We build body-shop lines for small car makers, who still close their door hems by hand or on worn presses. We need a roller hemming robot cell that folds the outer skin's edge over the inner panel, with the first cells on customers' floors this year.

1. Volume: 20 cells a year, and no dies or moulds that take months to make.
2. The door measures about 1,200 by 980 mm and has a curved skin; we supply its surface. Its inner panel has two tooling holes for 12 mm pins, 739 mm apart. People load it by hand, so its edge must lie 600 to 1,000 mm above the floor.
3. The roller must press with up to 2,100 N, adjustable along the path, against up to 600 N of drag. It must also work in tight corners.
4. The door must not shift, yet every part of its edge must be reachable within one cycle.
5. The arm must carry 180 kg at its tool face, so that it can take other tools later. The face follows ISO 9409-1-125-6-M10.
6. The path must repeat within ±0.3 mm.
7. Everything fixed to the floor fits in 3.5 by 2.5 m. The cell weighs less than 3 t, with no single lift above 1.5 t.
8. The plant gives 200 V three-phase, 5 kVA, and air at 0.5 MPa. The controller stands in our own cabinet, and the plant fences the cell.
9. On a stop, the arm stays where it is and the plant air in the cell is vented, by two independent channels.
10. The maker is a jobbing machine and welding shop with a sand foundry. It can't harden large castings, and its lathes bore no deeper than 12 diameters.
11. Build cost: below 130,000 dollars a cell, without the controller.

# The design

## What the hem asks of the arm

The door's farthest corner is 1.95 m from the arm's turning axis as I place it. The roller works up to 0.70 m from the wrist's centre, so at worst the wrist must reach 2.65 m. A shoulder 325 mm out, a lower arm of 1,150 mm and a forearm of 1,225 mm, set 300 mm above the elbow, reach 2.70 m at the shoulder's forward limit.

Two loads govern: 180 kg (1,766 N) at full reach, and 2,100 N at the roller.

## Main choices

| Question | Chosen | Rejected, and why |
|---|---|---|
| What moves? | Roller on the arm, door on a fixed anvil | Door carried past a fixed roller: the anvil with its bed and clamps weighs about 960 kg, against 180 kg of payload |
| Shoulder load | Gas spring of 26 kN beside the lower arm | Motor alone: 9,300 N m, against 5,400 rated |
| Wrist motors | Behind the elbow, with three concentric drives | At the wrist: three motors of 9.2 kg, 1.33 m farther out, add about 360 N m at the shoulder |
| Roller force | Servo and ball screw | Air cylinder: compressible, so force and position are harder to steer together |
| Holding the door | Air clamps that open in groups | Hand clamps: they can't make way within the cycle |

## Six axes and a press

At the forward limit, the spring's lever about the shoulder is 191.6 mm: 26,000 × 0.1916 = 4,980 N m.

| Axis | Worst steady load, N m | Rated, N m |
|---|---|---|
| S, turret | Press and drag together, 2,184 N × 1.95 m, even if all of it lay sideways = 4,260 | 4,900 |
| L, shoulder | At full reach 9,300 − 4,980 = 4,320; about 4,600 with the lower arm near 50°, where the spring has less lever | 5,400 |
| U, elbow | At most 2,184 N × 1.96 m = 4,280 | 4,900 |
| R, roll | As B, if the wrist is bent by 90°: 1,080 | 1,000 |
| B, bend | Press 2,100 N × 0.474 m = 995 and drag 600 N × 0.70 m = 420, at the outer large roller; at the worst twist √(995² + 420²) = 1,080 | 1,000 |
| T, twist | about 100 | 618 |

The head is tilted 45° to the flange. This keeps the large rollers' contacts within about 100 mm of the twist axis, and so T's load small. With the outer or the slim roller, R and B can pass their rating by up to 8%. The inner large roller stays at 870 N m, so the program must use it where the wrist stands badly. Tight corners still need the slim one. A motor's heat grows with the square of its load, and 1.08² = 1.17, so R and B can carry this for 1 / 1.17 = 85% of a cycle if they rest for the other 15%, as they do while a door is loaded with the drives cut. Their peak is 2,500 N m. The finished program's cycle and the reducers' life at 1,080 N m must still be checked.

The roll reducer's crossed rollers carry the forearm. From the roller they see at most 2,184 × 1.82 = 3,970 N m of tilting, against 4,400.

Reducers are bought cycloidal units with their own main bearings. Three 4.4 kW and three 1.3 kW servos drive them. Two motor sizes and bought reducers serve the price aim.

## A long shaft that must not whirl

The twist shaft is 15 mm thick, spans about 1.18 m between bearings and turns at 3,058 rpm. As a simply supported bar it would whirl near 1,300 rpm. A bronze bush halfway, inside the hollow bend shaft, halves the span and so quadruples that speed. The bend shaft gives a little too, so I estimate 4,460 rpm, still to be tested.

The bush's seat lies about 590 mm deep, far beyond 12 diameters. The bend shaft is therefore gun-drilled, and widened and reamed from the wheel's end. The bush is pressed against a shoulder.

## The roller head

A 20 mm screw of 4 mm lead needs 2,100 × 0.004 / (2π × 0.9) = 1.5 N m. A 750 W motor gives 2.39. A lead of 10 mm would need 3.7 N m and so a larger, dearer motor. At 300 mm/s the screw turns at 4,500 rpm, within the 5,000 that the bought ground screw allows.

The ram runs on two preloaded roller guides, 42 mm beside the screw. The slim roller loads them with about 330 N m together; each block bears 460.

Two rollers of 80 mm do the long runs. Their 20 mm axle bears about 90 MPa at the ram's face. A roller of 15 mm reaches tight corners. With the full force at its tip, 46 mm from the middle of its front bearing, it bears 2,100 × 46 / 331 = 290 MPa, so it is hardened tool steel.

## Anvil and clamps

The anvil is a hollow casting whose rim follows the skin, 24 mm thick. The rim overhangs its wall by only 8 mm, so the wall stands almost under the roller.

Eleven clamps stand round the edge and two inside the window. Each outer one presses with 30 N m / 0.087 m = 345 N. Six valves work them. Switched one at a time, they open at most three clamps, and ten stay shut. A round and a diamond pin in the tooling holes take the drag that friction doesn't.

## Pieces and how they are made

At 20 a year, wooden patterns and laser-cut plate need no hard tooling.

| Pieces | Material | Process | What it asks of the shape |
|---|---|---|---|
| Base, turret, lower arm, wrist castings, clamp bodies | Ductile iron | Sand casting, machining | Draft, cores, 3 mm to machine off |
| Elbow housing, forearm | Aluminium A356 | Sand casting, machining | The same; light, because they hang far out |
| Anvil | Cast iron | Sand casting, rim milled and polished | Chills at the clamp pads; rim left soft |
| Floor frame, anvil bed, brackets, clamp arms | Steel S235 | Laser cutting; frames and the head's bracket welded | Flat plates |
| Gear case, head body, housings | Aluminium 6061-T6 | Milling or turning | Pockets open to the cutter |
| Spur gears | 16MnCr5 | Turning, hobbing, case hardening | Tapped hubs stay soft |
| Bend and twist shafts | Hardened shafting | Sawing, drilling, grinding | Soft core for the bores |
| Ram, pin holder | 42CrMo4 | Milling, turning | Room for the guides |
| Rollers | Tool steel O1 | Turning, hardening, grinding | Plain cylinders |

## Cables and air

The main harness rises through the hollow turret reducer, inside a tube that turns with the turret. It then climbs the outside of the lower arm. Led close past the elbow, its sleeve would be about 24 mm short at one elbow angle. So it passes the elbow in a wider loop, which makes it over 75 mm longer. The press motor's leads cross the forearm in a conduit, over a post and through a swivel holder. This conduit allows less roll than the ±210° of the bare arm, and the program must keep to that.

## Assembly and service

The anvil is bolted to its welded bed and gets its clamps. The arm's frame is levelled on jack screws and pinned. Then come base, turret, lower arm, elbow, forearm and wrist. The head is built on the bench. Base and anvil each sit on two dowels, one in a hole and one in a slot, so they go back to the same place. Plugs, and unions on the turret, let grease into the gear rooms.

## Check against the brief

| Need | Verdict |
|---|---|
| 1 Volume, no long tooling | Met: patterns, jigs and plate. First cells this year: not shown, until the makers of reducers, servos and castings have given their delivery times |
| 2 Door and height | Met: edge at about 705 to 900 mm, pins 739 mm apart |
| 3 2,100 N with drag | Press met: 1.5 N m of the motor's 2.39. The slim roller has yet to be tried in the door's tightest corners, of 14 mm radius. Wrist to be checked over a whole cycle: at its worst angles 1,080 N m on R or B, against 1,000 rated, which they bear for 85% of the time |
| 4 Door held, edge reachable | To be tested: holding with three clamps open, and reach all round the edge |
| 5 180 kg, ISO face | Met at the flange: L needs about 4,600 of 5,400 N m |
| 6 ±0.3 mm | To be tested |
| 7 Room and mass | Met: about 3.0 by 1.8 m over the clamps; 2,420 kg; largest lift, the arm without its frame, about 1,020 kg |
| 8 Supplies | Air met: the outer clamps give their 345 N at 0.5 MPa. 5 kVA not shown: the motors are rated 17.9 kW together, so the program must limit speeds and starts, and the draw over its cycle has to be worked out, then tested |
| 9 Stop | To be tested with the stop circuit in your cabinet; the cell brings a brake in every motor and a two-channel dump valve |
| 10 Shop limits | Met for the castings, by the soft rim. Missed by the bend shaft: its 19 mm bore is 63 diameters long, against 12, so a specialist must be found to gun-drill and ream it |
| 11 Cost | Not costed: prices must be gathered and added up against the 130,000 dollars before release; served by bought reducers, two main motor sizes, the small press motor, plate frames and the unhardened rim |

Weak spots I accept or must still settle:

- The soft rim will wear sooner than a hardened one. Its life is open: it needs a wear trial, and from you the number of doors that a cell must hem.
- Clamp arms have 0.4 mm of side play, less than their plate's thickness varies. Some will need fitting by hand, and so will some guide rails.
- There are many screw lengths to keep in stock.
- The clamps have no finger guards and rely on the fence. So before release the fence must have a gate that keeps their air vented while it stands open, and a reset button outside, out of reach from within and with the whole cell in view, which alone brings the air back once the gate is shut. The model still lacks both this gate and this button, so the guarding of the loaders' hands is missed. Where the two stand, and how they join the stop circuit in your cabinet, has to be worked out from the plan of your fence.

design.py (build123d, millimetres) builds the pieces and their assembly, and ends with product, the parts list, where each made piece names the folder of its shop programs. Its other words: bodies: what moves as one, the first standing still; joins: how the copies of a body hold; joints: a tree, each at 0 in the pose drawn; stops: copies that meet at the end of a range; loops: pins that close a linkage; couples: gears, screws, belts and cables; followers: pushed along until they touch; cables: drawn only; order: each copy with the way it comes from, and how far; show: about six seconds of the product at work; stands: false if it is held, hung or bolted down; mounted: what a wall, door or bench holds; pushed: stays until it is moved on; carries: the load of its use; yearly: how many are made in a year; spec: the ratings, loads, sizes and flows of such a product; drives: what moves each axis; tools: tool points with their payload. Part 1 of 6:

FILE: design.py
"""Roller hemming cell: a six-axis arm with a servo-pressed roller head, and a door anvil with air clamps."""

import functools
import math
from bisect import bisect
from itertools import accumulate

from build123d import *


X, Y, Z, O = Vector(1, 0, 0), Vector(0, 1, 0), Vector(0, 0, 1), Vector(0, 0, 0)
FIT = 0.05  # clearance of a pilot or slide, off the shaft
TIGHT = 0.03  # interference of a press fit
SEAT = 0.01  # interference of a ball bearing's ring
LOCATE = 0.02  # play of a dowel or keyed shaft in the part that lifts off it
SLOT_PLAY, SLOT_RUN = 0.04, 2  # of two dowels far apart, the second stands in a slot: its play across, and its room each way along
BIG_FIT, SHRUNK = 0.22, 0.18  # clearance of a pilot over 300, and interference of an aluminium ring that is shrunk in
STOCK = 3  # machining allowance on castings
BREAK, LEAD_IN = 0.5, 0.8  # chamfers on turned edges and at the mouths of seats
PITCH = {3: 0.5, 4: 0.7, 5: 0.8, 6: 1, 8: 1.25, 10: 1.5, 12: 1.75, 16: 2, 20: 2.5}
TAP_DRILL = {3: 2.5, 4: 3.3, 5: 4.2, 6: 5, 8: 6.8, 10: 8.5, 12: 10.2, 16: 14, 20: 17.5}
CLEAR = {3: 3.4, 4: 4.5, 5: 5.5, 6: 6.6, 8: 9, 10: 11, 12: 13.5, 16: 17.5, 20: 22}
CAP_HEAD = {3: (5.5, 2.5), 4: (7, 3), 5: (8.5, 4), 6: (10, 5), 8: (13, 6), 10: (16, 8), 12: (18, 10), 16: (24, 14), 20: (30, 17)}
COUNTERBORE = {5: 10, 6: 11, 8: 15, 10: 18, 12: 20, 16: 26, 20: 36}
HOLD_HOLE = 9  # through holes by which large castings are screwed to the machine table
ZERO_HOLE = (6, 8)  # one on each link of an axis; a gauge with two pins enters both at its zero

# Axes and pose
DECK = 210
SHOULDER_OUT, SHOULDER_UP, LOWER_ARM, ELBOW_UP, FOREARM, FLANGE = 325, 650, 1150, 300, 1225, 225
POSE = {"S": -12, "L": -57, "U": 53, "R": 0, "B": 49, "T": 0}
RANGE = {"S": (-180, 180), "L": (-60, 76), "U": (-90, 86), "R": (-210, 210), "B": (-125, 125), "T": (-210, 210)}  # the arm's; the head's short conduit allows less roll, which the cell's program keeps to
HEAD_SLANT, HEAD_OUT, HEAD_DOWN, STROKE = 45, 382, 204, 30


def steps(count, start=0):
    return [start + 360 * k / count for k in range(count)]


def across(axis):
    """The axis from which angles about this one are counted."""
    return Y if abs(axis.X) > 0.9 else Z if abs(axis.Y) > 0.9 else (X - axis * axis.X).normalized()


def ring(centre, axis, radius, angles):
    u = across(axis)
    return [Vector(centre) + (u * math.cos(math.radians(a)) + axis.cross(u) * math.sin(math.radians(a))) * radius for a in angles]


def oblong(x0, x1, y0, y1, r=0):
    return [(x0, y0, r), (x1, y0, r), (x1, y1, r), (x0, y1, r)]


def moved(points, shift):
    return [Vector(p) + shift for p in points]


def at(origin, way=Z, toward=None, turn=0):
    """A place whose z points along way and whose x points toward."""
    return Plane(Vector(origin), x_dir=toward or across(way), z_dir=way).location * Rot(0, 0, turn)


# Floor frames
FRAME_X, FRAME_LENGTH, FRAME_WIDTH, DECK_T, BEAM_T, FRAME_UNDER = -45, 760, 980, 25, 12, 80
FOOT_X, FOOT_Y, FOOT_SIZE, FOOT_T, PAD_T, LUG_T, LUG_TOP = 350, 545, (130, 160), 25, 20, 15, 225
JACKS = [Vector(x, -46, 0) for x in (-40, 40)]
STAY_T, STAY_Y, STAY_SLOTS, JACK_LENGTH = 10, 10, (-24, 24), 90
STAY_SCREWS = [Vector(FOOT_SIZE[0] / 2, STAY_Y + y, FOOT_T / 2) for y in STAY_SLOTS]
STAY_SEAT, STAY_PIN, STAY_WASHER = FRAME_UNDER - FOOT_T / 2 - PAD_T, 12, (13, 24, 2.5)
ANCHORS, ANCHOR_LENGTH = [Vector(s * 70, s * -84, 0) for s in (1, -1)], 50  # the studs' ends in the concrete are left off
FLOOR_DOWEL = 16  # locates the base on its frame and the anvil on its bed
BED_X, BED_Y, BED_TOP, BED_T, BED_UNDER = (890, 2035), (-925, 420), 240, 15, 60
BED_BEAM_Y = (-920, 345)
DECK_SCREWS = [Vector(x, y, BED_TOP) for x in (BED_X[0] + 55, BED_X[1] - 55) for y in (BED_Y[0] + 60, BED_Y[1] - 60)]  # they shut the threads for the measuring balls
SIDE_Y = -FRAME_WIDTH / 2
PANEL_T, BOX, BOX_AT, SHEET = 10, (190, 285, 158), Vector(48, SIDE_Y - 10, 345), 1.5
PANEL_SCREWS = [Vector(x, SIDE_Y, z) for x in (-100, 120) for z in (105, 160)]
BOX_SCREWS, GLAND_D = [Vector(x, y, 0) for x in (-60, 60) for y in (-115, 115)], 20
GLANDS = [Vector(x, -BOX[1] / 2, z) for z in (70, 112) for x in (-45, 0, 45)]
DOOR_PLAY, DOOR_SCREWS = 0.5, [Vector(x, BOX[1] / 2, BOX[2] - 10) for x in (-50, 50)]  # the door hangs on its upper rim
DOOR_FOOT = Vector(0, -BOX[1] / 2, BOX[2] - 10)  # its lower screw, over a spacer
STACK_AT, BLOCK_EARS = Vector(-185, SIDE_Y - PANEL_T, 265), [Vector(0, y, 0) for y in (-160, 160)]

# Servo motors: flange, pilot, bolt circle, screw, flange thickness, body, overall length, cap, shaft, shaft length
LARGE_MOTOR = dict(flange=180, pilot=114.3, circle=200, screw=12, plate=18, body=148, length=200, cap=136, shaft=35, reach=45)
SMALL_MOTOR = dict(flange=130, pilot=110, circle=145, screw=8, plate=12, body=125, length=180, cap=92, shaft=22, reach=45)
MOTOR_PLUGS = [(14, 148, 126), (8, 132, 168)]  # of a large motor: its lead, and how far out and back the plug ends
# A screw draws each reducer's input gear against the end of its motor's keyed shaft; its seat is counted from the motor's face
GEAR_SCREW, SHAFT_THREAD, GEAR_SEAT, S_GEAR_SEAT, L_GEAR_SEAT = 8, 19, 54, 51, 159
KEY = {12: (4, 1.8), 14: (5, 2.3), 15: (5, 2.3), 16: (5, 2.3), 20: (6, 2.8), 22: (6, 2.8), 35: (10, 3.3)}  # DIN 6885: width, depth in the hub


def motor_holes(motor, centre, axis):
    return ring(centre, axis, motor["circle"] / 2, steps(4, 45))


# Base and S axis
BASE_FOOT = oblong(-380, 300, -375, 375, 60)
BASE_FOOT_T, BASE_TOP, BASE_BACK, BASE_RING, BASE_WALL = 42, 262, -650, 584, 26
BASE_WALLS = [(BASE_FOOT_T - 1, oblong(-352, 297, -305, 305, 200)), (222, oblong(-315, 293, -297, 297, 270))]
BASE_BOLTS = [Vector(x, y, 0) for x in (-330, -250, 170, 250) for y in (-338, 338)]
BASE_HOLDS = [Vector(x, y, 0) for x in (-190, 128) for y in (-342, 342)]
BASE_DOWELS = [Vector(-140, y, 0) for y in (-338, 338)]
PLATE_AT, PLATE_SIZE, PLATE_T = Vector(BASE_BACK, 0, 100), (320, 170), 4
PLATE_SCREWS = [Vector(x, y, 0) for x in (-148, 148) for y in (-60, 60)]
SOCKETS, SOCKET_SIZE = [Vector(x, 0, 0) for x in (-95, -35)], (36, 112)
SOCKET_SCREWS = [Vector(x, y, 0) for x in (-16, 16) for y in (-65, 65)]  # size 24 B bulkhead housing
BOARD_AT, BOARD_SIZE, BOARD_T, BOARD_PLUG, STANDOFF = Vector(60, 22, 0), (80, 50), 1.6, 27, 12
BOARD_HOLES = [Vector(x, y, 0) for x in (-35, 35) for y in (-20, 20)]
BATTERY_AT, BATTERY_SCREWS = Vector(60, -38, 0), [Vector(x, 0, 0) for x in (-35, 35)]
EARTH_AT = Vector(4, -20, 0)
S_PILOT, S_CASE_T, S_FACE, S_SPIGOT, S_HOLLOW, S_OFFSET, S_MOTOR_ANGLE = 480, 34, 322, 320, 130, 180, 213
S_CASE_ANGLES = steps(24, 7.5)
S_CASE_BOLTS = ring((0, 0, BASE_TOP), Z, 262, S_CASE_ANGLES)
S_CARRIER_BOLTS = ring((0, 0, S_FACE), Z, 182, [*range(35, 156, 20), *range(270, 331, 20)])
TUBE_BORE, TUBE_SEAT, TUBE_Z, TUBE_RING, TUBE_RING_Z = 100, 120, (150, 169.7), (112, 4), 374.5
# The turret's dog pushes a lever over between two cheeks of the base, and so stops at 182 degrees either way
LEVER_AT, LEVER_LENGTH, LEVER_W, LEVER_T, LEVER_SWING, LEVER_PIN, LEVER_CHEEKS = Vector(0, 312, 106), 170, 44, 25, 20, 20, (78, 240)
DOG_Y, DOG_FOOT, DOG_NOSE, DOG_SEAT = (-340, -308), (124, 24), (50, 70), 11
S_ZERO = 255

# Turret and L axis
DISC_D, DISC_UNDER, DISC_TOP, TURRET_TOP, GEAR_ROOF = 690, 326, 358, 388, 361
DOG_SCREWS = [Vector(x, sum(DOG_Y) / 2, DISC_UNDER) for x in (-47, 47)]
PINION_ROOM = 78
S_MOTOR_AT = ring((0, 0, TURRET_TOP), Z, S_OFFSET, [S_MOTOR_ANGLE])[0]
SHOULDER = Vector(SHOULDER_OUT, 0, SHOULDER_UP)
UPRIGHT_R, UPRIGHT_Y, L_FACE, L_MOTOR_Y, STOP_TOP = 175, (-53, 30), -50, -10, 848
L_CARRIER, L_PILOT, L_CASE, L_SEAT = 250, 284, 325, 110
L_CARRIER_BOLTS = ring(SHOULDER + Y * L_FACE, Y, 100, [q + a for q in steps(4) for a in (-18, 0, 18)])
# A lug on the arm's hub meets a buffer on either side of the upright's boss, two degrees past each end of the range
L_STOP_ANGLES, L_STOP_R, L_STOP_Y, BUFFER = (147, 166), (186, 232), -108, (25, 15)
L_BUFFERS = [(SHOULDER + out * 199 + Y * (L_STOP_Y + 20), Y.cross(out) * s) for out, s in zip(ring(O, Y, 1, L_STOP_ANGLES), (-1, 1))]
TURRET_HOLDS = ring((0, 0, DISC_TOP), Z, 305, (60, 120, 170, 305))
UPRIGHT_WALL = 26
UPRIGHT_HOLDS = [SHOULDER + Vector(x, UPRIGHT_Y[0] + UPRIGHT_WALL, z) for x, z in ((-130, -180), (0, -150), (136, -136), (-138, -30), (138, -30), (-120, 68), (120, 68), (40, 132))]
GUARD_AT, GUARD_T, GUARD_SIZE = Vector(-30, -292, DISC_TOP), 3, (290, 48, 82)
GUARD_SCREWS = [Vector(x, 28, 0) for x in (-90, 110)]
UNION_ANGLES, UNION_Z = (222, 293), 342
GREASE_RISERS = ring(Z * DISC_TOP, Z, 322, UNION_ANGLES)  # grease goes from each union, by a tube, into the roof of the gear room
GREASE_PORTS = ring(Z * (TURRET_TOP + STOCK), Z, 110, (150, 300))
BALANCER_DROP, BALANCER_UP, BALANCER_SEAT, PIN_COLLAR, PIN_D, EYE_W, WASHER_T = 220, 720, 208, 22, 40, 50, 10
BALANCER_Y = BALANCER_SEAT + PIN_COLLAR + EYE_W / 2
PIN_TOP = PIN_COLLAR + EYE_W + 0.3
BALANCER_FOOT = SHOULDER - Z * BALANCER_DROP

# Lower arm: x along it, y to the rear, z outward. Rows: x, y0, y1, z0, z1, fullness
ARM_MID, ARM_WALL, HUB_R, HUB_Z, BOSS_R, BOSS_Z = 135, 15, 178, (56, 200), 164, (75, 185)
ARM_ROWS = [(20, -168, 168, 70, 192, 5), (160, -158, 152, 66, 196, 5), (340, -136, 128, 60, 202, 4.5), (600, -124, 116, 60, 203, 4.5),
            (830, -116, 116, 74, 198, 4.5), (1000, -130, 130, 80, 187, 4.5), (1135, -154, 154, 82, 179, 5)]
ARM_ROOM = (130, 1040)
ARM_STOP, ARM_STOP_MIRROR = [(92, -190, 8), (132, -168, 8), (112, -128, 8), (70, -150, 8)], -148.5
CORE_HOLES = [Vector(x, 0, 40) for x in (320, 590, 850)]
ARM_BOLTS = ring((0, 0, L_SEAT), Z, 152, steps(24, 7.5))
ARM_BOLT_SEAT, U_FACE, U_CARRIER, U_WALL, ELBOW_COVER_D, ELBOW_COVER_Z, ELBOW_COVER_T = 182, 80, 220, 112, 222, 172, 4
U_CARRIER_BOLTS = ring((LOWER_ARM, 0, U_FACE), Z, 79, steps(18, 10))  # M16: their friction holds 21,900 N m
ELBOW_COVER_SCREWS = ring(O, Z, 103, steps(4, 45))
ARM_PLUGS = [Vector(-20, 95, HUB_Z[1]), Vector(20, -95, HUB_Z[1]), Vector(LOWER_ARM, 0, U_WALL + STOCK)]
RAIL_Z, RAIL_T, RAIL_X, RAIL_Y, SLEEVE_Y = 204, 8, (490, 965), 98, 152
SLEEVE_D, CONDUIT_D, SADDLE_SCREW = 46, 42, 34

# Elbow housing, U and R axes
BARREL_R, BARREL_Y, U_SEAT, U_PILOT, U_CASE, U_MOTOR_Y = 170, (-72, 132), -22, 252, 295, 66
U_CASE_BOLTS, U_FLANGE, U_FLOOR, U_PLUG = ring((0, U_SEAT, 0), Y, 137.5, steps(24, 7.5)), 38, 43, Vector(0, 30, -169)
ROLL = Vector(0, 0, ELBOW_UP)
CASE_X, CASE_WALL, CASE_Y, CASE_Z = (-55, 27), 12, (-150, 170), (-128, 150)
CASE_SCREWS = [Vector(CASE_X[1], y, z) for y, z in ((25, 133), (150, 130), (150, -110), (10, -112), (-135, 14), (-135, 95))]
CASE_DOWELS = [Vector(CASE_X[1], y, z) for y, z in ((-125, 128), (110, -105))]  # they set the centres of the three meshes
WRIST_MOTORS = {"R": Vector(CASE_X[0], 100, 0), "B": Vector(CASE_X[0], -60, 80), "T": Vector(CASE_X[0], -80, -60)}
R_WALL, R_FACE, R_CARRIER, R_CASE, R_PILOT, R_SKIRT = 40, 65, 180, 250, 176, 120
R_CARRIER_BOLTS = ring((R_FACE, 0, 0), X, 77, steps(9, 20))
BRACKET_T, BRACKET_SCREWS = 10, [Vector(x, CASE_Y[0], -98) for x in (-34, 6)]
BRACKET_SADDLE = Vector(-405, CASE_Y[0] - BRACKET_T, -143)
CASE_PLUGS = [(Vector(-5, WRIST_MOTORS["B"].Y, CASE_Z[1]), Z), (Vector(-5, CASE_Y[1], WRIST_MOTORS["R"].Z), Y)]  # grease in and out

# Forearm and wrist drive
FOREARM_X, FOREARM_RIM, FOREARM_FLANGE, SUPPORT_X, SUPPORT_D, SUPPORT_T = (125, 965), 130, 25, 170, 150, 16
SUPPORT_TUBE_X, SUPPORT_TUBE, SUPPORT_HUB = 16, (30, 38, 42), 40  # the tube: bore, stem and outside
FOREARM_SHAPE = [(100, 150, 4), (99, 188, 40), (77, 275, 150), (68, 700, 80), (97, 790, 40)]
FOREARM_ROOM = [(72, 190, 0), (72, 205, 20), (66, 275, 100), (58, 705, 60), (84, 795, 30), (84, 905, 12), (50, 925, 8)]
FOREARM_BOLTS = ring((FOREARM_X[0], 0, 0), X, 116, steps(16, 11.25))
WRIST_BOLTS, WRIST_DOWEL = ring(O, X, 84, steps(12, 15)), Y * 84
POST_PAD, POST_X, POST_TUBE, POST_H, POST_FOOT_T = 94, 325, 50, 235, 10
POST_SCREWS = [Vector(x, y, POST_PAD) for x in (225, 362) for y in (-22, 22)]
ROD_D, ROD_BEND, ROD_PATH = 22, 45, (175, 147, 440)
ROD_AT = Vector(POST_X + POST_TUBE / 2, 0, POST_PAD + POST_FOOT_T + ROD_D / 2)
MODULE, PINION_TEETH, WHEEL_TEETH, BACKLASH = 2.5, 32, 48, 0.15
PINION_HUB, WHEEL_HUB, HUB_LENGTH = 36, 30, 10
SET_SCREW = (5, 8)  # a gear slides on the keyed shaft of a motor or wrist reducer, and this screw in its hub holds it endwise
B_SHAFT, B_SHAFT_D, B_SHAFT_BORE = (-13, FOREARM - 44), 25 - 0.04, 19
B_END_D, B_ENDS = 24, (26, 24)  # its ground ends, for the wheel and the mitre gear
T_SHAFT, T_SHAFT_D, T_WHEEL_X = (CASE_X[0] + 3, FOREARM - 14), 15, -41
B_PINS, T_PINS = (B_SHAFT[0] + 6, FOREARM - 58), (T_WHEEL_X + 6, FOREARM - 29)
# A bush halfway along the bend shaft keeps the twist shaft from whirling; it slides down a wider way and is pressed into its seat, against a shoulder
STEADY_D, STEADY_LENGTH, STEADY_WAY = 20, 20, 20.5
STEADY_DEPTH = (B_SHAFT[1] - B_SHAFT[0] - STEADY_LENGTH) / 2
COLLAR_SCREW = Vector(17.5, 5, 8)
NEEDLES = {"HK1512": (15, 21, 12), "BK1512": (15, 21, 12), "HK1516": (15, 21, 16), "HK2518": (25, 32, 18)}
BEARINGS = {"6002": (15, 32, 9), "6005": (25, 47, 12), "7202": (15, 35, 11), "6902": (15, 28, 7), "6712": (60, 75, 7)}

# Wrist, about its centre
WRIST_BACK, WRIST_FLANGE, WRIST_R, NECK_R, WRIST_HUB_R, WRIST_HUB_Y, WRIST_BORE = FOREARM_X[1] - FOREARM, 20, 97, 46, 70, (-55, 44), 74
CARTRIDGE_FLANGE, CARTRIDGE_PILOT, CARTRIDGE_END = (110, 8), 80, -68
B_CARRIER_BOLTS, B_BOLT_SEAT = ring((0, WRIST_HUB_Y[0], 0), Y, 56, [90 + s * a for a in range(15, 136, 30) for s in (-1, 1)]), 62
WRIST_CORE, WRIST_PLUGS = 75, [(out * WRIST_HUB_R - Y * 8, out) for out in ring(O, Y, 1, (45, 135))]  # grease in and out
CHEEK_R, CHEEK_Y, B_SEAT, B_PILOT, B_CASE = 115, (-138, -58), -95, 160, 193
B_CASE_BOLTS = ring((0, B_SEAT, 0), Y, 88.5, steps(12, 15))
BEND_COVER_SCREWS, BEND_PLUG = ring(O, Z, 107, steps(8, 22.5)), Vector(68, 10, 17)
B_MITRE, T_MITRE = (2.5, 26, 11, 42), (1.5, 24, 7, 23)  # module, teeth, face, from apex to back
T_MITRE_HUB, SMALL_RING = (24, 12), 19  # the pinion's hub, and what of it bears on a 6902's inner ring
FAR_CHEEK_Y, FAR_FLOOR, SIDE_SHAFT_Y, TWIST_COVER_T = (48, 70), 57, 76, 43
FAR_CHEEK = [(-58, -38, 12), (-28, -66, 12), (78, -66, 12), (148, -50, 12), (148, 50, 12), (78, 66, 12), (-28, 66, 12), (-58, 38, 12)]
FAR_ROOM, TWIST_PLUG = oblong(-41, 134, -41, 41, 11), Vector(70, 0, TWIST_COVER_T)
TWIST_COVER_SCREWS = [Vector(x, FAR_CHEEK_Y[1], z) for x, z in ((-49, 0), (-15, 53), (-15, -53), (95, 51), (95, -51))]
CROWN_X, T_GEAR_ROOM, T_PILOT, T_CASE, T_FACE = (104, 165), 110, 150, 183, 208
T_CASE_BOLTS = ring((CROWN_X[1], 0, 0), X, 84, steps(12, 15))
MITRE_BACK, TRUNNION_D, WRIST_MODULE, WRIST_PINION, WRIST_WHEEL, WRIST_GEAR_X = 23, 40, 2, 26, 50, 112
B_INPUT_D, T_INPUT_D, WRIST_WHEEL_W = 20, 16, 14
B_SET_SCREW, T_SET_SCREW = (Vector(0, d / 2, z + HUB_LENGTH / 2) for d, z in ((B_INPUT_D, B_MITRE[3]), (T_INPUT_D, WRIST_WHEEL_W)))
TRUNNION_TOP, TRUNNION_SEAT = FAR_CHEEK_Y[0] + 7, 4.5
TRUNNION_SCREWS, TRUNNION_JACKS = (ring(Z * TRUNNION_TOP, Z, 24, angles) for angles in (steps(4, 45), steps(2)))
SHAFT_START, KEY_LENGTH, KEY_FLOOR = 13, 10, 4.5
CROSS_LENGTH, SIDE_LENGTH = SIDE_SHAFT_Y - 2 * SHAFT_START, WRIST_GEAR_X + 16 - SHAFT_START
BLOCK_X, BLOCK_W = (MITRE_BACK, 108), 70
BLOCK_SCREWS = [Vector(x, FAR_FLOOR, z) for x in (48, 92) for z in (-25, 25)]
BLOCK_DOWELS = [Vector(70, FAR_FLOOR, z) for z in (-25, 25)]
TOOL_BOLTS = ring(O, Z, 62.5, steps(6, 30))  # ISO 9409-1-125-6-M10
TOOL_DOWELS = ring(O, Z, 62.5, (0, 180))
FLANGE_SCREWS = ring(O, Z, 49, steps(12, 15))

# Roller head, about the screw's axis at the top of its body
MOUNT_T, MOUNT_SIZE, GUSSET_T, BACK_T, EAR_R, EAR_ANGLE = 20, 170, 12, 15, 122, 135
BODY_X, BODY_FRONT, BODY_W, BODY_H, RAM, RAM_X, PACKER_T, COVER_T = -64, 68, 126, 126, 36, 42, 1.5, 3
# Two preloaded roller guides of size 20: the rails lie in grooves of the ram, and the blocks stand still in the body
GUIDE_RAIL, GUIDE_BLOCK, GUIDE_H, GUIDE_Y, GUIDE_RAIL_Z, GUIDE_SEAT = (20, 21, 120), (44, 29, 86), 34, 16, -70, 12.5
GUIDE_BLOCK_Z, GUIDE_RAIL_HOLES, GUIDE_WALL = GUIDE_BLOCK[2] / 2 - BODY_H, (-45, -15, 15, 45), 6
GUIDE_RAIL_SCREWS = [Vector(RAM_X, 0, GUIDE_RAIL_Z + z) for z in GUIDE_RAIL_HOLES[:3]]
GUIDE_BLOCK_HOLES = [Vector(x, y, GUIDE_H) for x in (-16, 16) for y in (-18, 18)]
GUIDE_BLOCK_SCREWS = [Vector(RAM_X + h.X, 0, GUIDE_BLOCK_Z + h.Y) for h in GUIDE_BLOCK_HOLES]
BODY_SCREWS = [Vector(-26, 0, z) for z in (-22, -62, -102)]
COVER_SCREWS = [Vector(BODY_FRONT, y, z) for y in (-47, 47) for z in (-9, -22)]
THRUST_H, THRUST_SEAT, LANTERN_TOP, RING_T, PRESS_MOTOR_H = 49, 20, 107, 20, 126
THRUST_SCREWS = ring(O, Z, 59, (55, 125, 235, 305))
LANTERN_SCREWS = ring(O, Z, 56.5, steps(8, 22.5))
RING_SCREWS = ring(O, Z, 42, steps(4))
PRESS_MOTOR_SCREWS = ring(O, Z, 54, steps(4, 45))
CAP_SCREWS, CAP_VENTS, ENCODER_D = ring(O, Z, 34, steps(3, 60)), ring(O, Z, 56, steps(8)), 48
YOKE_Z, YOKE_T, LEAD, SCREW_END_PLAY = -32, 14, 4, 0.01
NUT_SCREWS = ring(O, Z, 23.5, (60, 120, 240, 300))
YOKE_SCREWS = [X * (RAM_X + x) for x in (-6, 10)]
AXLE_Z, RAM_END, ROLLER_D, ROLLER_W, ROLLER_IN = -240, -260, 80, 26, 37
PIN_SLANT, PIN_AT, PIN_HOLDER, PIN_STEM, PIN_GRIP = 15, Vector(RAM_X + 12, 0, -186), 92, 24, 26
PIN_OUT, PIN_SEAT, PIN_GROOVE, PIN_SHANK, PIN_WASHER = 38, 52, 56, 62, (9, 28, 3)  # from the holder's mouth: out, and in
PIN_WAY = Vector(math.cos(math.radians(PIN_SLANT)), 0, math.sin(math.radians(PIN_SLANT)))

# Anvil, in the frame of the cell: the door's crown as (x, z, radius), the rim's outer and inner edge as (x, y, corner radius)
CROWN = [(860, 925, 0), (939, 901, 290), (1105, 813, 890), (1242, 756, 1480), (1473, 695, 300), (1618, 737, 360), (1763, 840, 200), (1850, 852, 140), (2000, 915, 0)]
RIM = [(1235, -798, 600), (1440, -834, 50), (1562, -792, 50), (1785, -625, 170), (1835, -370, 900), (1918, 372, 14), (1540, 358, 900), (1268, 366, 500), (1003, 302, 24), (980, -360, 2000), (935, -778, 14)]
OPENING = [(1105, -715, 40), (1440, -758, 50), (1540, -722, 50), (1722, -585, 110), (1765, -360, 900), (1832, 292, 30), (1290, 288, 200), (1140, 215, 60), (1140, -370, 30), (1195, -425, 20), (1140, -480, 30)]
LIP, RIM_T, ANVIL_WALL, ANVIL_FOOT, ANVIL_FOOT_W = 8, 24, 20, 42, 50
# Distances along the rim, from the sill's front corner
RIBS = (230, 950, 1400, 1750, 2130, 2560, 2760, 2940, 3130, 3380, 3560, 3760)
ANVIL_BOLTS_AT, HOSE_HOLE_AT = (130, 720, 1200, 1660, 2020, 2660, 3030, 3660), 1500
ANVIL_EARS = {260: 98, 440: 98, 830: 98, 1300: 98, 1570: 98, 2080: 98, 3080: 170, 3240: 175, 3400: 180}  # and how far in the hole of each lies
HOSE_HOLES_Z = (400, 440, 480)
ANVIL_DOWELS_AT, DOOR_SWITCH_AT = (600, 2420), (1127, -363)
SWAGES, SWAGE_R, SWAGE_DEPTH, SWAGE_RUN, SWAGE_ANGLE = [(965, -672), (970, -600), (1000, 22), (1002, 114)], 40, 5, 110, -32  # the door's flutes, which fade inward from the sill
OUTER_CLAMPS = (3790, 80, 400, 565, 700, 1110, 1820, 2020, 2400, 2700, 3020)

# Clamps: x up the plate, z off it
CORNER_CLAMP, CLAMP_LEAN, CLAMP_DROP, CLAMP_SWING, PANEL_GAP = 3, 30, 26, 112, 3
INNER_CLAMPS, PEDESTAL_TUBE, PEDESTAL_T, PEDESTAL_TOP = [(1400, -540), (1475, 195)], 80, 15, 635
CLAMP_PLATE, CLAMP_T, ARM_T, CHEEK_T, CYLINDER_D, CLAMP_LUG = (228, 96), 16, 20, 9.5, 64, 12
CLAMP_SCREWS = [Vector(x, y, 0) for x in (-30, -98) for y in (-35, 35)]
WEDGE, WEDGE_X, WEDGE_FOOT, PAD_WALL = 100, -58, 12, 32
WEDGE_SCREWS = [Vector(x, 0, -WEDGE_FOOT) for x in (-36, -84)]
PIVOT, CRANK, CRANK_SHUT, CLAMP_PIN, CLAMP_BUSH, PIN_PLAY = Vector(-55, 0, 34), 56, 38, 12, 14, 0.1
TRUNNION = Vector(-210, 0, 58)
FINGER_T, NOSE_T = 16, 24
# A rest backs the door under each inner clamp, and its pin enters a tooling hole in the window's flange; both are shimmed to a master door
REST_X, REST_FOOT, REST_FACE, REST_T, SHIM_T, LOCATOR_X = 115, (85, 175), 36, 25, 3, 155
REST_SCREWS = [X * x for x in (100, 160)]
BANK_AT, BANK_T, BANK_SIZE = Vector(1940, -70, BED_TOP), 6, (470, 70, 420)
BANK_BOLTS = [Vector(42, y, 0) for y in (-222, -75, 88)]
MANIFOLD_AT, TERMINALS_AT = Vector(-150, 215, 0), [Vector(10, 205, 0), Vector(165, 205, 0)]
DUMP_AT, DUMP_SCREWS, DUMP_OUT, DUMP_PLUG = Vector(-200, 410, 0), [X * x for x in (-25, 25)], Vector(8, 7, 28), Vector(0, 105, 35)
BLOCK_END, BUS_PORTS = 148, [(x, 28, 14, 20) for x in (-18, 18)]  # bus and 24 V, in and out
AIR_PORTS = [(-42, 28, 14, 35), (-22, 28, 16, 28), (22, 28, 14, 20), (42, 28, 14, 20)]  # air in, silencer, bus in and out
PLUG_ROW, STACK_DEEP, MANIFOLD_DEEP, TERMINAL_DEEP = [Vector(0, y, 0) for y in range(-125, 126, 50)], 125, 85, 55

# Where each link stands
BASE = Pos(0, 0, DECK)
TURRET = BASE * Rot(0, 0, POSE["S"])
LOWER = TURRET * Pos(SHOULDER) * Rot(0, POSE["L"], 0)
ARM = LOWER * at(O, -Y, Z)
ELBOW = LOWER * Pos(0, 0, LOWER_ARM) * Rot(0, POSE["U"], 0)
FORE = ELBOW * Pos(ROLL)
WRIST = FORE * Pos(FOREARM, 0, 0)
FORK = WRIST * Rot(0, POSE["B"], 0)
TOOL = FORK * at((FLANGE, 0, 0), X)
HEAD = FORK * Rot(0, -HEAD_SLANT, 0) * Pos(HEAD_OUT, 0, -HEAD_DOWN)
CELL = Location()


# ---------------------------------------------------------------- features

CUTS = []  # the turned profiles and machined features of what has been built, in order


def rounded_path(points):
    """A closed wire through (x, y) or (x, y, corner radius)."""
    spots, edges, ends = [Vector(p[0], p[1]) for p in points], [], []
    for k, p in enumerate(points):
        here, r = spots[k], p[2] if len(p) > 2 else 0
        a, b = (spots[k - 1] - here).normalized(), (spots[(k + 1) % len(spots)] - here).normalized()
        half = math.acos(max(-1, min(1, a.dot(b)))) / 2
        back = r / math.tan(half)
        ends.append((here + a * back, here + (a + b).normalized() * (r / math.sin(half) - r), here + b * back) if back > 1e-3 else (here, None, here))
    for (_, _, last), (first, middle, then) in zip(ends[-1:] + ends[:-1], ends):
        if (first - last).length > 1e-4:
            edges.append(Edge.make_line(last, first))
        if middle is not None:
            edges.append(Edge.make_three_point_arc(first, middle, then))
    return Wire(edges)


def sketch(points, plane=Plane.XY):
    return plane * Face(rounded_path(points))


def centred(length, width, r=0):
    return oblong(-length / 2, length / 2, -width / 2, width / 2, r)


def inset(points, by):
    """An anticlockwise outline moved inward."""
    out = []
    for k, (x, y, r) in enumerate(points):
        here = Vector(x, y)
        a, b = (here - Vector(*points[k - 1][:2])).normalized(), (Vector(*points[(k + 1) % len(points)][:2]) - here).normalized()
        p = here + Z.cross(a + b) * (by / (1 + a.dot(b)))
        out.append((p.X, p.Y, max(r - math.copysign(1, a.cross(b).Z) * by, 6)))
    return out


def mirrored(points, angle):
    """An outline mirrored in a line through the origin."""
    c, s = math.cos(math.radians(2 * angle)), math.sin(math.radians(2 * angle))
    return [(x * c + y * s, x * s - y * c, r) for x, y, r in reversed(points)]


def plan(z):
    return Plane.XY.offset(z)


def side(y):
    """Sketched in x and z, facing -y."""
    return Plane.XZ.offset(-y)


def end(x):
    """Sketched in y and z, facing +x."""
    return Plane.YZ.offset(x)


def prism(points, plane, amount, mode=Mode.ADD):
    extrude(sketch(points, plane), amount=abs(amount), dir=plane.z_dir * math.copysign(1, amount), mode=mode)


def stack(levels, mode=Mode.ADD):
    """A loft through (z, outline)."""
    add(Solid.make_loft([sketch(outline, plan(z)).outer_wire() for z, outline in levels]), mode=mode)


def spin(profile, axis=Z, centre=O, mode=Mode.ADD):
    """Revolves (radius, height[, corner radius]) about an axis."""
    u = across(axis)
    revolve(sketch(profile, Plane(Vector(centre), x_dir=u, z_dir=u.cross(axis))), Axis(Vector(centre), axis), mode=mode)


def rod(start, way, d, length):
    return Solid.make_cylinder(d / 2, length, Plane(Vector(start), x_dir=across(way), z_dir=way))


def cone(start, way, d0, d1, length):
    return Solid.make_cone(d0 / 2, d1 / 2, length, Plane(Vector(start), x_dir=across(way), z_dir=way))


def boss(points, way, d, length, mode=Mode.ADD):
    add([rod(p, way, d, length) for p in points], mode=mode)


def brick(x0, x1, y0, y1, z0, z1, mode=Mode.ADD):
    add(Solid.make_box(x1 - x0, y1 - y0, z1 - z0, Plane((x0, y0, z0))), mode=mode)


def turned(profile):
    """Revolves an anticlockwise (radius, z) profile, with a chamfer on each square outer edge; a shoulder's root may give its fillet."""
    points, path = [], []
    for k, (r, z, *root) in enumerate(profile):
        here = Vector(r, z)
        a, b = here - Vector(*profile[k - 1][:2]), Vector(*profile[(k + 1) % len(profile)][:2]) - here
        edge = r > 0 and min(a.length, b.length) > 1.4 and a.normalized().cross(b.normalized()).Z > 0.99
        back = root[0] if root else BREAK * edge
        ends = [(v.X, v.Y) for v in (here - a.normalized() * back, here + b.normalized() * back)] if back else [(r, z)]
        points += [(r, z, *root)] if root else ends
        path += ends
    CUTS.append(dict(kind="turned", profile=path, roots=[p[2] for p in profile if len(p) > 2]))
    spin(points)


def groove(z, width, d, outer):
    """Plunged on the lathe, about z."""
    CUTS.append(dict(kind="groove", z=z - width / 2, width=width, d=d, outer=outer))
    spin(oblong(d / 2, outer / 2 + 1, z - width / 2, z + width / 2), mode=Mode.SUBTRACT)


def face_off(points, out, d, high=STOCK, inner=0):
    """Machines a round flat at each point; out points away from the metal."""
    CUTS.append(dict(kind="round", points=moved(points, out * high), out=out, d=d, depth=high, cored=inner, seat=False, facing=True))
    add([rod(p, out, d, high + 1) - rod(p, out, inner, high + 1) if inner else rod(p, out, d, high + 1) for p in points], mode=Mode.SUBTRACT)


def bore(points, out, d, depth, cored=0, seat=False):
    """A flat-bottomed round pocket; cored: what is open already; a seat gets its lead-in."""
    CUTS.append(dict(kind="round", points=moved(points, O), out=out, d=d, depth=depth, cored=cored, seat=seat, facing=False))
    add([rod(p, -out, d, depth) for p in points], mode=Mode.SUBTRACT)
    if seat:
        add([cone(p, -out, d + 2 * LEAD_IN, d, LEAD_IN) for p in points], mode=Mode.SUBTRACT)


def pocket(points, plane, depth):
    """Mills an outline down from a plane that faces out of the metal."""
    CUTS.append(dict(kind="pocket", face=sketch(points, plane), out=plane.z_dir, depth=depth))
    prism(points, plane, -depth, Mode.SUBTRACT)


def drill(points, out, d, depth, ream=False, hold=False, sink=0):
    """Through holes, depth being the metal that they pass; sink: the width of a countersunk mouth."""
    CUTS.append(dict(kind="hole", points=moved(points, O), out=out, d=d, depth=depth, through=True, ream=ream, tap=0, hold=hold, sink=sink))
    add([rod(Vector(p) + out * 0.5, -out, d, depth + 1) for p in points], mode=Mode.SUBTRACT)
    if sink:
        add([cone(p, -out, sink, d, (sink - d) / 2) for p in points], mode=Mode.SUBTRACT)


def blind(point, out, d, depth):
    return rod(point, -out, d, depth) + cone(Vector(point) - out * depth, -out, d, 0, 0.3 * d)


def dowel_hole(points, out, d, depth):
    """Reamed to depth, over a drilled point."""
    CUTS.append(dict(kind="hole", points=moved(points, O), out=out, d=d, depth=depth, through=False, ream=True, tap=0, hold=False))
    add([rod(Vector(p) + out * 0.5, -out, d, depth + 0.5) + blind(p, out, d - (0.5 if d > 13 else 0.2), depth) for p in points], mode=Mode.SUBTRACT)


def dowel_slot(pair, out, d, depth):
    """Milled for the second dowel of a pair, in line with the first."""
    (first, second), wide = pair, d + SLOT_PLAY
    pocket(centred(wide + 2 * SLOT_RUN, wide, wide / 2), Plane(second, x_dir=second - first, z_dir=out), depth)


def tap(points, out, size, depth, through=False, hold=False):
    """Tapped holes; a blind one is drilled three pitches deeper."""
    CUTS.append(dict(kind="hole", points=moved(points, O), out=out, d=TAP_DRILL[size], depth=depth, through=through, ream=False, tap=size, hold=hold))
    threads = [rod(Vector(p) + out * 0.5, -out, size, depth + 0.5 + 0.5 * through) for p in points]
    add(threads if through else [t + blind(p, out, TAP_DRILL[size], depth + 3 * PITCH[size]) for t, p in zip(threads, points)], mode=Mode.SUBTRACT)


def zero_hole(point, out):
    dowel_hole([point], out, *ZERO_HOLE)


def grease_hole(point, out, wall):
    """Tapped for its plug, and drilled on through the wall."""
    tap([point], out, 10, 12)
    drill([point], out, 6, wall)


def keyway(d, z0, z1):
    """Broached toward +x through a bore of d."""
    width, depth = KEY[d]
    CUTS.append(dict(kind="keyway", w=width, to=d / 2 + depth, z=(z0, z1)))
    brick(0, d / 2 + depth, -width / 2, width / 2, z0, z1, Mode.SUBTRACT)


def keyed(d, z0, z1):
    """The key of a bought shaft, toward +x."""
    width, depth = KEY[d]
    brick(0, d / 2 + depth - 0.3, -width / 2, width / 2, z0, z1)


def plate(points, thickness, holes=(), windows=()):
    """Cut from sheet or plate; holes are (points, d)."""
    CUTS.append(dict(kind="plate", points=points, t=thickness, holes=[(moved(where, O), d) for where, d in holes], windows=windows))
    prism(points, Plane.XY, thickness)
    for where, d in holes:
        boss([(Vector(p).X, Vector(p).Y, 0) for p in where], Z, d, thickness, Mode.SUBTRACT)
    for window in windows:
        prism(window, Plane.XY, thickness, Mode.SUBTRACT)


def block(points, plane, height):
    """Milled from solid, down from a plane."""
    CUTS.append(dict(kind="block", face=sketch(points, plane), out=plane.z_dir, height=height))
    prism(points, plane, -height)


def flange(edge_at, out, width, height, t, r):
    """A flange folded up from the flat, whose outer face passes through edge_at."""
    CUTS.append(dict(kind="bend", at=Vector(edge_at), out=out, width=width, height=height, t=t, r=r))
    prism([(-r - t - 0.01, 0), (0, 0, r + t), (0, height), (-t, height), (-t, t, r), (-r - t - 0.01, t)], Plane(Vector(edge_at) - out.cross(Z) * width / 2, x_dir=out, z_dir=out.cross(Z)), width)


def section(x, y0, y1, z0, z1, n, mid):
    """A full oval across X, widest at height mid, whose halves lean in by their draft."""
    y, half, edges = (y0 + y1) / 2, (y1 - y0) / 2, []
    for high in (z1 - mid, z0 - mid):
        lean = math.tan(math.radians(1.5)) * abs(high)
        turns = [k * math.pi / 400 for k in range(401)]
        rise = [abs(math.sin(t)) ** (2 / n) if 0 < k < 400 else 0 for k, t in enumerate(turns)]
        fine = [Vector(x, y + (half - lean * r) * math.copysign(abs(math.cos(t)) ** (2 / n), math.cos(t)), mid + high * r) for t, r in zip(turns, rise)]
        run = [0, *accumulate((b - a).length for a, b in zip(fine, fine[1:]))]
        spots = [(bisect(run, s := run[-1] * k / 12) - 1, s) for k in range(1, 12)]
        points = [fine[0], *(fine[i] + (fine[i + 1] - fine[i]) * ((s - run[i]) / (run[i + 1] - run[i])) for i, s in spots), fine[-1]]
        ways = [Vector(0, -lean, way * high).normalized() * (run[-1] / 12) for way in (1, -1)]
        edges.append(Edge.make_spline(points, ways, parameters=list(range(13)), scale=False))
    return Wire(edges)


def row_at(rows, x):
    """The row at x, on curves that pass through the given rows and never overshoot them."""
    rates = [[(v - u) / (b[0] - a[0]) for u, v in zip(a, b)] for a, b in zip(rows, rows[1:])]
    slopes = [rates[0], *([2 * p * q / (p + q) if p * q > 0 else 0 for p, q in zip(a, b)] for a, b in zip(rates, rates[1:])), rates[-1]]
    k = min(max(bisect([r[0] for r in rows], x) - 1, 0), len(rows) - 2)
    h = rows[k + 1][0] - rows[k][0]
    t = (x - rows[k][0]) / h
    return [(1 + 2 * t) * (1 - t) ** 2 * a + t * (1 - t) ** 2 * h * p + t * t * (3 - 2 * t) * b + t * t * (t - 1) * h * q for a, b, p, q in zip(rows[k], rows[k + 1], slopes[k], slopes[k + 1])]


def flowing(rows, mid, span=None, wall=0, plane=Plane.XY, count=12):
    """A smooth solid along X through rows; with wall, the room inside it."""
    x0, x1 = span or (rows[0][0], rows[-1][0])
    even = [row_at(rows, x0 + (x1 - x0) * k / (count - 1)) for k in range(count)]
    return Solid.make_loft([plane * section(x, y0 + wall, y1 - wall, z0 + wall, z1 - wall, n, mid) for x, y0, y1, z0, z1, n in even])


def half_tooth(module, teeth, radius, backlash):
    """Half the angle that an involute tooth of 20 degrees takes at a radius."""
    base = module * teeth / 2 * math.cos(math.radians(20))
    involute = lambda r: math.tan(a := math.acos(min(base / r, 1))) - a
    return (math.pi * module / 2 - backlash) / (module * teeth) + involute(module * teeth / 2) - involute(radius)


def polar(r, angle, z=0):
    return Vector(r * math.cos(angle), r * math.sin(angle), z)


def cut_teeth(module, teeth, z0, z1):
    """Hobs the gaps of a spur gear, with a tooth on +x; a gear shop grinds the flanks after hardening, which is left out here"""
    CUTS.append(dict(kind="teeth", module=module, teeth=teeth, z=(z0, z1)))
    root, foot, pitch, over = (module * (teeth / 2 + k) for k in (-1.25, -0.85, 0, 1.1))
    gap = lambda r: math.pi / teeth - half_tooth(module, teeth, r, BACKLASH)
    flank = lambda s: [polar(r, s * gap(r), z0) for r in (foot, pitch, over)]
    left, right, floor = flank(1), flank(-1), [polar(root, s * gap(foot) * 0.55, z0) for s in (1, -1)]
    out = [p + X * module for p in (left[2], right[2])]
    face = Face(Wire([Edge.make_three_point_arc(*left), Edge.make_three_point_arc(*right), *Wire.make_polygon([left[0], *floor, right[0]], close=False).edges(), *Wire.make_polygon([left[2], *out, right[2]], close=False).edges()]))
    space = Solid.extrude(face, Z * (z1 - z0))
    add([space.rotate(Axis.Z, a) for a in steps(teeth, 180 / teeth)], mode=Mode.SUBTRACT)


# ---------------------------------------------------------------- floor frames


def make_frame_deck():
    with BuildPart() as p:
        plate(oblong(FRAME_X - FRAME_LENGTH / 2, FRAME_X + FRAME_LENGTH / 2, -FRAME_WIDTH / 2, FRAME_WIDTH / 2, 8), DECK_T, [([O], 380)])
        tap(moved(BASE_BOLTS, Z * DECK_T), Z, 20, DECK_T, through=True)
        drill(moved(BASE_DOWELS, Z * DECK_T), Z, FLOOR_DOWEL, DECK_T, ream=True)
    return p.part


def make_frame_end():
    """With two pockets for a fork-lift's tines."""
    high, forks = DECK - DECK_T - FRAME_UNDER, (-365, 365)
    with BuildPart() as p:
        plate(oblong(SIDE_Y + BEAM_T, -SIDE_Y - BEAM_T, 0, high), BEAM_T, [([(x + dx, y) for x in forks for dx in (-78, 78) for y in (24, 82)], 13)], [oblong(x - 48, x + 48, 20, 85, 6) for x in forks])
    return p.part


def make_frame_side():
    with BuildPart() as p:
        plate(oblong(-FRAME_LENGTH / 2 + 5, FRAME_LENGTH / 2 - 5, 0, DECK - DECK_T - FRAME_UNDER), BEAM_T)
        tap([(s.X - FRAME_X, s.Z - FRAME_UNDER, BEAM_T) for s in PANEL_SCREWS], Z, 10, BEAM_T, through=True)
    return p.part


def lifting_lug(high):
    with BuildPart() as p:
        plate([(0, 0), (132, 0), (132, high - 32, 8), (100, high, 8), (40, high, 8), (12, high - 44), (0, high - 44)], LUG_T, [([(78, high - 48)], 48)])
    return p.part


def make_frame_lug():
    return lifting_lug(LUG_TOP - FRAME_UNDER)

def make_bed_lug():
    return lifting_lug(LUG_TOP - FOOT_T)


def make_frame_foot():
    with BuildPart() as p:
        plate(centred(*FOOT_SIZE, 12), FOOT_T)
        tap(moved(JACKS, Z * FOOT_T), Z, 20, FOOT_T, through=True)
        for s in (1, -1):
            tap([(s * v.X, v.Y, v.Z) for v in STAY_SCREWS], X * s, 12, 21)
            dowel_hole([(s * FOOT_SIZE[0] / 2, STAY_Y, FOOT_T / 2)], X * s, STAY_PIN, 20)
    return p.part


def make_floor_pad():
    with BuildPart() as p:
        plate(centred(190, 215, 16), PAD_T, [(ANCHORS, 18)])
    return p.part


def make_foot_stay():
    """Welded on the floor pad. Its slots let the frame be levelled; then stay and foot are reamed together for a pin that takes the uplift."""
    with BuildPart() as p:
        plate([(-52, 0), (52, 0), (52, 90, 16), (-52, 90, 16)], STAY_T, windows=[oblong(x - 6.75, x + 6.75, STAY_SEAT - 20, STAY_SEAT + 20, 6.7) for x in STAY_SLOTS])
        drill([(0, STAY_SEAT, STAY_T)], Z, STAY_PIN, STAY_T, ream=True)
    return p.part


def make_box_panel():
    with BuildPart() as p:
        plate([(-228, 85, 10), (150, 85, 10), (150, 495, 10), (-110, 495, 10), (-110, 445, 10), (-228, 445, 10)], PANEL_T, [([(s.X, s.Z) for s in PANEL_SCREWS], CLEAR[10])])
        tap([(BOX_AT.X + s.X, BOX_AT.Z + s.Y, PANEL_T) for s in BOX_SCREWS] + [(STACK_AT.X + s.X, STACK_AT.Z + s.Y, PANEL_T) for s in BLOCK_EARS], Z, 6, PANEL_T, through=True)
    return p.part


def tray(length, width, high, holes=()):
    """Folded up on four sides, with open corners."""
    bend = 2 * SHEET
    with BuildPart() as p:
        plate(centred(length - 2 * bend, width - 2 * bend), SHEET, holes)
        for out, reach, along in ((X, length, width), (-X, length, width), (Y, width, length), (-Y, width, length)):
            flange(out * reach / 2, out, along - 2 * bend - 1, high, SHEET, SHEET)
    return p


def make_junction_box():
    with BuildPart() as p:
        add(tray(*BOX, [(BOX_SCREWS, CLEAR[6])]).part)
        drill(GLANDS, -Y, GLAND_D, SHEET)
        drill(DOOR_SCREWS, Y, 4.2, SHEET)
        drill([DOOR_FOOT], -Y, 4.2, SHEET)
    return p.part


def make_box_door():
    length, width = (v + 2 * (SHEET + DOOR_PLAY) for v in BOX[:2])
    with BuildPart() as p:
        add(tray(length, width, 22).part)
        drill([(s.X, -width / 2, SHEET + 10 + 2) for s in DOOR_SCREWS], -Y, CLEAR[3], SHEET)
        drill([(DOOR_FOOT.X, width / 2, SHEET + 10 + 2)], Y, CLEAR[3], SHEET)
    return p.part


def make_bed_deck():
    with BuildPart() as p:
        (x0, x1), (y0, y1) = BED_X, BED_Y
        plate([(x0 + 30, y0), (x1 - 30, y0), (x1, y0 + 30), (x1, y1 - 45), (x1 - 45, y1), (x0 + 45, y1), (x0, y1 - 45), (x0, y0 + 30)], BED_T, windows=[oblong(1100, 1720, -420, 70, 40)])
        tap([(b.X, b.Y, BED_T) for b in ANVIL_BOLTS], Z, 12, BED_T, through=True)
        tap([(b.X, b.Y, BED_T) for b in DECK_SCREWS], Z, 16, BED_T, through=True)
        drill([(b.X, b.Y, BED_T) for b in ANVIL_DOWELS], Z, FLOOR_DOWEL, BED_T, ream=True)
        tap([(b.X, b.Y, BED_T) for b in moved(BANK_BOLTS, BANK_AT)], Z, 8, BED_T, through=True)
    return p.part


def bed_beam(length):
    with BuildPart() as p:
        plate(oblong(0, length, 0, BED_TOP - BED_T - BED_UNDER), BEAM_T)
    return p.part


def make_bed_side():
    return bed_beam(BED_BEAM_Y[1] - BED_BEAM_Y[0])


def make_bed_end():
    return bed_beam(BED_X[1] - BED_X[0] - 10 - 2 * BEAM_T)


def make_bed_foot():
    with BuildPart() as p:
        plate(centred(*FOOT_SIZE, 12), FOOT_T, [(JACKS, 22)])
    return p.part


# ---------------------------------------------------------------- base and turret


def lever_notch(z):
    """The gap between the stop lever's cheeks at a height; its back leans by the draft."""
    up, swing = z - LEVER_AT.Z, math.radians(LEVER_SWING)
    half = up * math.tan(swing) + LEVER_W / 2 / math.cos(swing)
    return z, oblong(-half, half, LEVER_AT.Y - 0.02 * up, 350)


@functools.cache
def base_body():
    low, top = LEVER_CHEEKS
    with BuildPart() as p:
        stack([(STOCK, BASE_FOOT), (BASE_FOOT_T, inset(BASE_FOOT, 2))])
        add([cone((b.X, b.Y, STOCK), -Z, 66, 62, 2 * STOCK) for b in BASE_BOLTS])
        stack(BASE_WALLS)
        add(cone(Z * 210, Z, BASE_RING, BASE_RING - 3, BASE_TOP + STOCK - 210))
        prism([(-172, STOCK), (172, STOCK), (167, 196, 16), (-167, 196, 16)], end(BASE_BACK), 370)
        stack([(z, oblong(-108 - g, 108 + g, 268, 337 + g, 6)) for z, g in ((BASE_FOOT_T - 1, 4), (top, 0))])
        stack([lever_notch(low), lever_notch(top + 1)], Mode.SUBTRACT)
    return p.part


@functools.cache
def base_room():
    with BuildPart() as p:
        stack([(-STOCK, inset(BASE_WALLS[0][1], BASE_WALL - 2)), (226, inset(BASE_WALLS[1][1], BASE_WALL))])
        spin([(0, -STOCK), (400, -STOCK), (400, 130), (S_PILOT / 2 - STOCK, 226), (0, 226)], mode=Mode.INTERSECT)
        boss([Z * 200], Z, S_PILOT - 2 * STOCK, BASE_TOP + STOCK - 200)
        prism(oblong(-134, 134, 22, 176, 14), end(BASE_BACK), 40)
        prism(oblong(-148, 148, 22, 176, 14), end(BASE_BACK + 40), 420)
    return p.part


def make_base():
    with BuildPart() as p:
        add(base_body())
        add(base_room(), mode=Mode.SUBTRACT)
        drill(moved(BASE_HOLDS, Z * BASE_FOOT_T), Z, HOLD_HOLE, BASE_FOOT_T - STOCK, hold=True)
        face_off(BASE_BOLTS, -Z, 74)
        face_off([Z * BASE_TOP], Z, BASE_RING + 16, inner=S_PILOT - 16)
        bore([Z * BASE_TOP], Z, S_PILOT, 42, S_PILOT - 2 * STOCK, seat=True)
        bore(moved(BASE_BOLTS, Z * BASE_FOOT_T), Z, COUNTERBORE[20], 2)
        drill(moved(BASE_BOLTS, Z * (BASE_FOOT_T - 2)), Z, CLEAR[20], BASE_FOOT_T - 2)
        tap(S_CASE_BOLTS, Z, 12, 24)
        tap([PLATE_AT + Vector(0, s.X, s.Y) for s in PLATE_SCREWS], -X, 6, 15)
        drill([BASE_DOWELS[0] + Z * BASE_FOOT_T], Z, FLOOR_DOWEL + LOCATE, BASE_FOOT_T - STOCK, ream=True)
        dowel_slot(moved(BASE_DOWELS, Z * STOCK), -Z, FLOOR_DOWEL, BASE_FOOT_T - STOCK + 1)
        dowel_hole([LEVER_AT], Y, LEVER_PIN, 13)
        tap([LEVER_AT - Y * 13], Y, 16, 24, through=True)
        (out,) = ring(O, Z, 1, [S_ZERO])
        zero_hole(out * (BASE_RING / 2 - 1) + Z * (BASE_TOP - 19), out)
    return p.part


def make_stop_lever():
    r = LEVER_W / 2
    with BuildPart() as p:
        plate(oblong(-r, r, -r, LEVER_LENGTH + r, r), LEVER_T)
        drill([Z * LEVER_T], Z, LEVER_PIN, LEVER_T, ream=True)
    return p.part


def make_stop_dog():
    half = [(DOG_NOSE[0] / 2, DISC_UNDER - DOG_NOSE[1], 3), (DOG_NOSE[0] / 2, DISC_UNDER - DOG_FOOT[1], 10.5), (DOG_FOOT[0] / 2, DISC_UNDER - DOG_FOOT[1], 0), (DOG_FOOT[0] / 2, DISC_UNDER, 0)]
    with BuildPart() as p:
        block(half + mirrored(half, 90), side(DOG_Y[0]), DOG_Y[1] - DOG_Y[0])
        bore(moved(DOG_SCREWS, Z * -DOG_FOOT[1]), -Z, COUNTERBORE[12], DOG_FOOT[1] - DOG_SEAT)
        drill(moved(DOG_SCREWS, Z * -DOG_SEAT), -Z, CLEAR[12], DOG_SEAT)
    return p.part


def make_centre_tube():
    """Turns with the turret: it keeps the harness off the centre gear, and shuts the gear room."""
    (low, ledge), inner, outer, stem, spigot = TUBE_Z, TUBE_BORE / 2, S_HOLLOW / 2 - 2, TUBE_SEAT / 2 + TIGHT, (TUBE_SEAT - 2 * FIT) / 2
    with BuildPart() as p:
        turned([(inner + 3, low), (stem, low), (stem, ledge), (outer, ledge), (outer, GEAR_ROOF - STOCK), (spigot, GEAR_ROOF - STOCK), (spigot, TURRET_TOP), (inner + 3, TURRET_TOP), (inner, TURRET_TOP - 3), (inner, low + 3)])
        groove(TUBE_RING_Z, 5, TUBE_SEAT - 1.7 * TUBE_RING[1], TUBE_SEAT)
    return p.part


def make_connector_plate():
    with BuildPart() as p:
        plate(centred(*PLATE_SIZE, 10), PLATE_T, [(PLATE_SCREWS, CLEAR[6])], [oblong(s.X - SOCKET_SIZE[0] / 2, s.X + SOCKET_SIZE[0] / 2, -SOCKET_SIZE[1] / 2, SOCKET_SIZE[1] / 2, 2) for s in SOCKETS])
        tap([s + t + Z * PLATE_T for s in SOCKETS for t in SOCKET_SCREWS] + [EARTH_AT + Z * PLATE_T], Z, 4, PLATE_T, through=True)
        tap(moved(BOARD_HOLES, BOARD_AT + Z * PLATE_T) + moved(BATTERY_SCREWS, BATTERY_AT + Z * PLATE_T), Z, 3, PLATE_T, through=True)
    return p.part


def make_battery_board():
    """Carries the encoders' backup supply."""
    with BuildPart() as p:
        plate(centred(*BOARD_SIZE), BOARD_T, [(BOARD_HOLES, 3.2)])
    return p.part


def upright_outline(less=0):
    r = UPRIGHT_R - less
    return [(122 + less, DISC_TOP - 10 + less / 2, less / 2), (502 - less, DISC_TOP - 10 + less / 2, less / 2), (SHOULDER_OUT + r - 2, SHOULDER_UP + r, r - 6), (SHOULDER_OUT - r + 3, SHOULDER_UP + r, r - 6)]
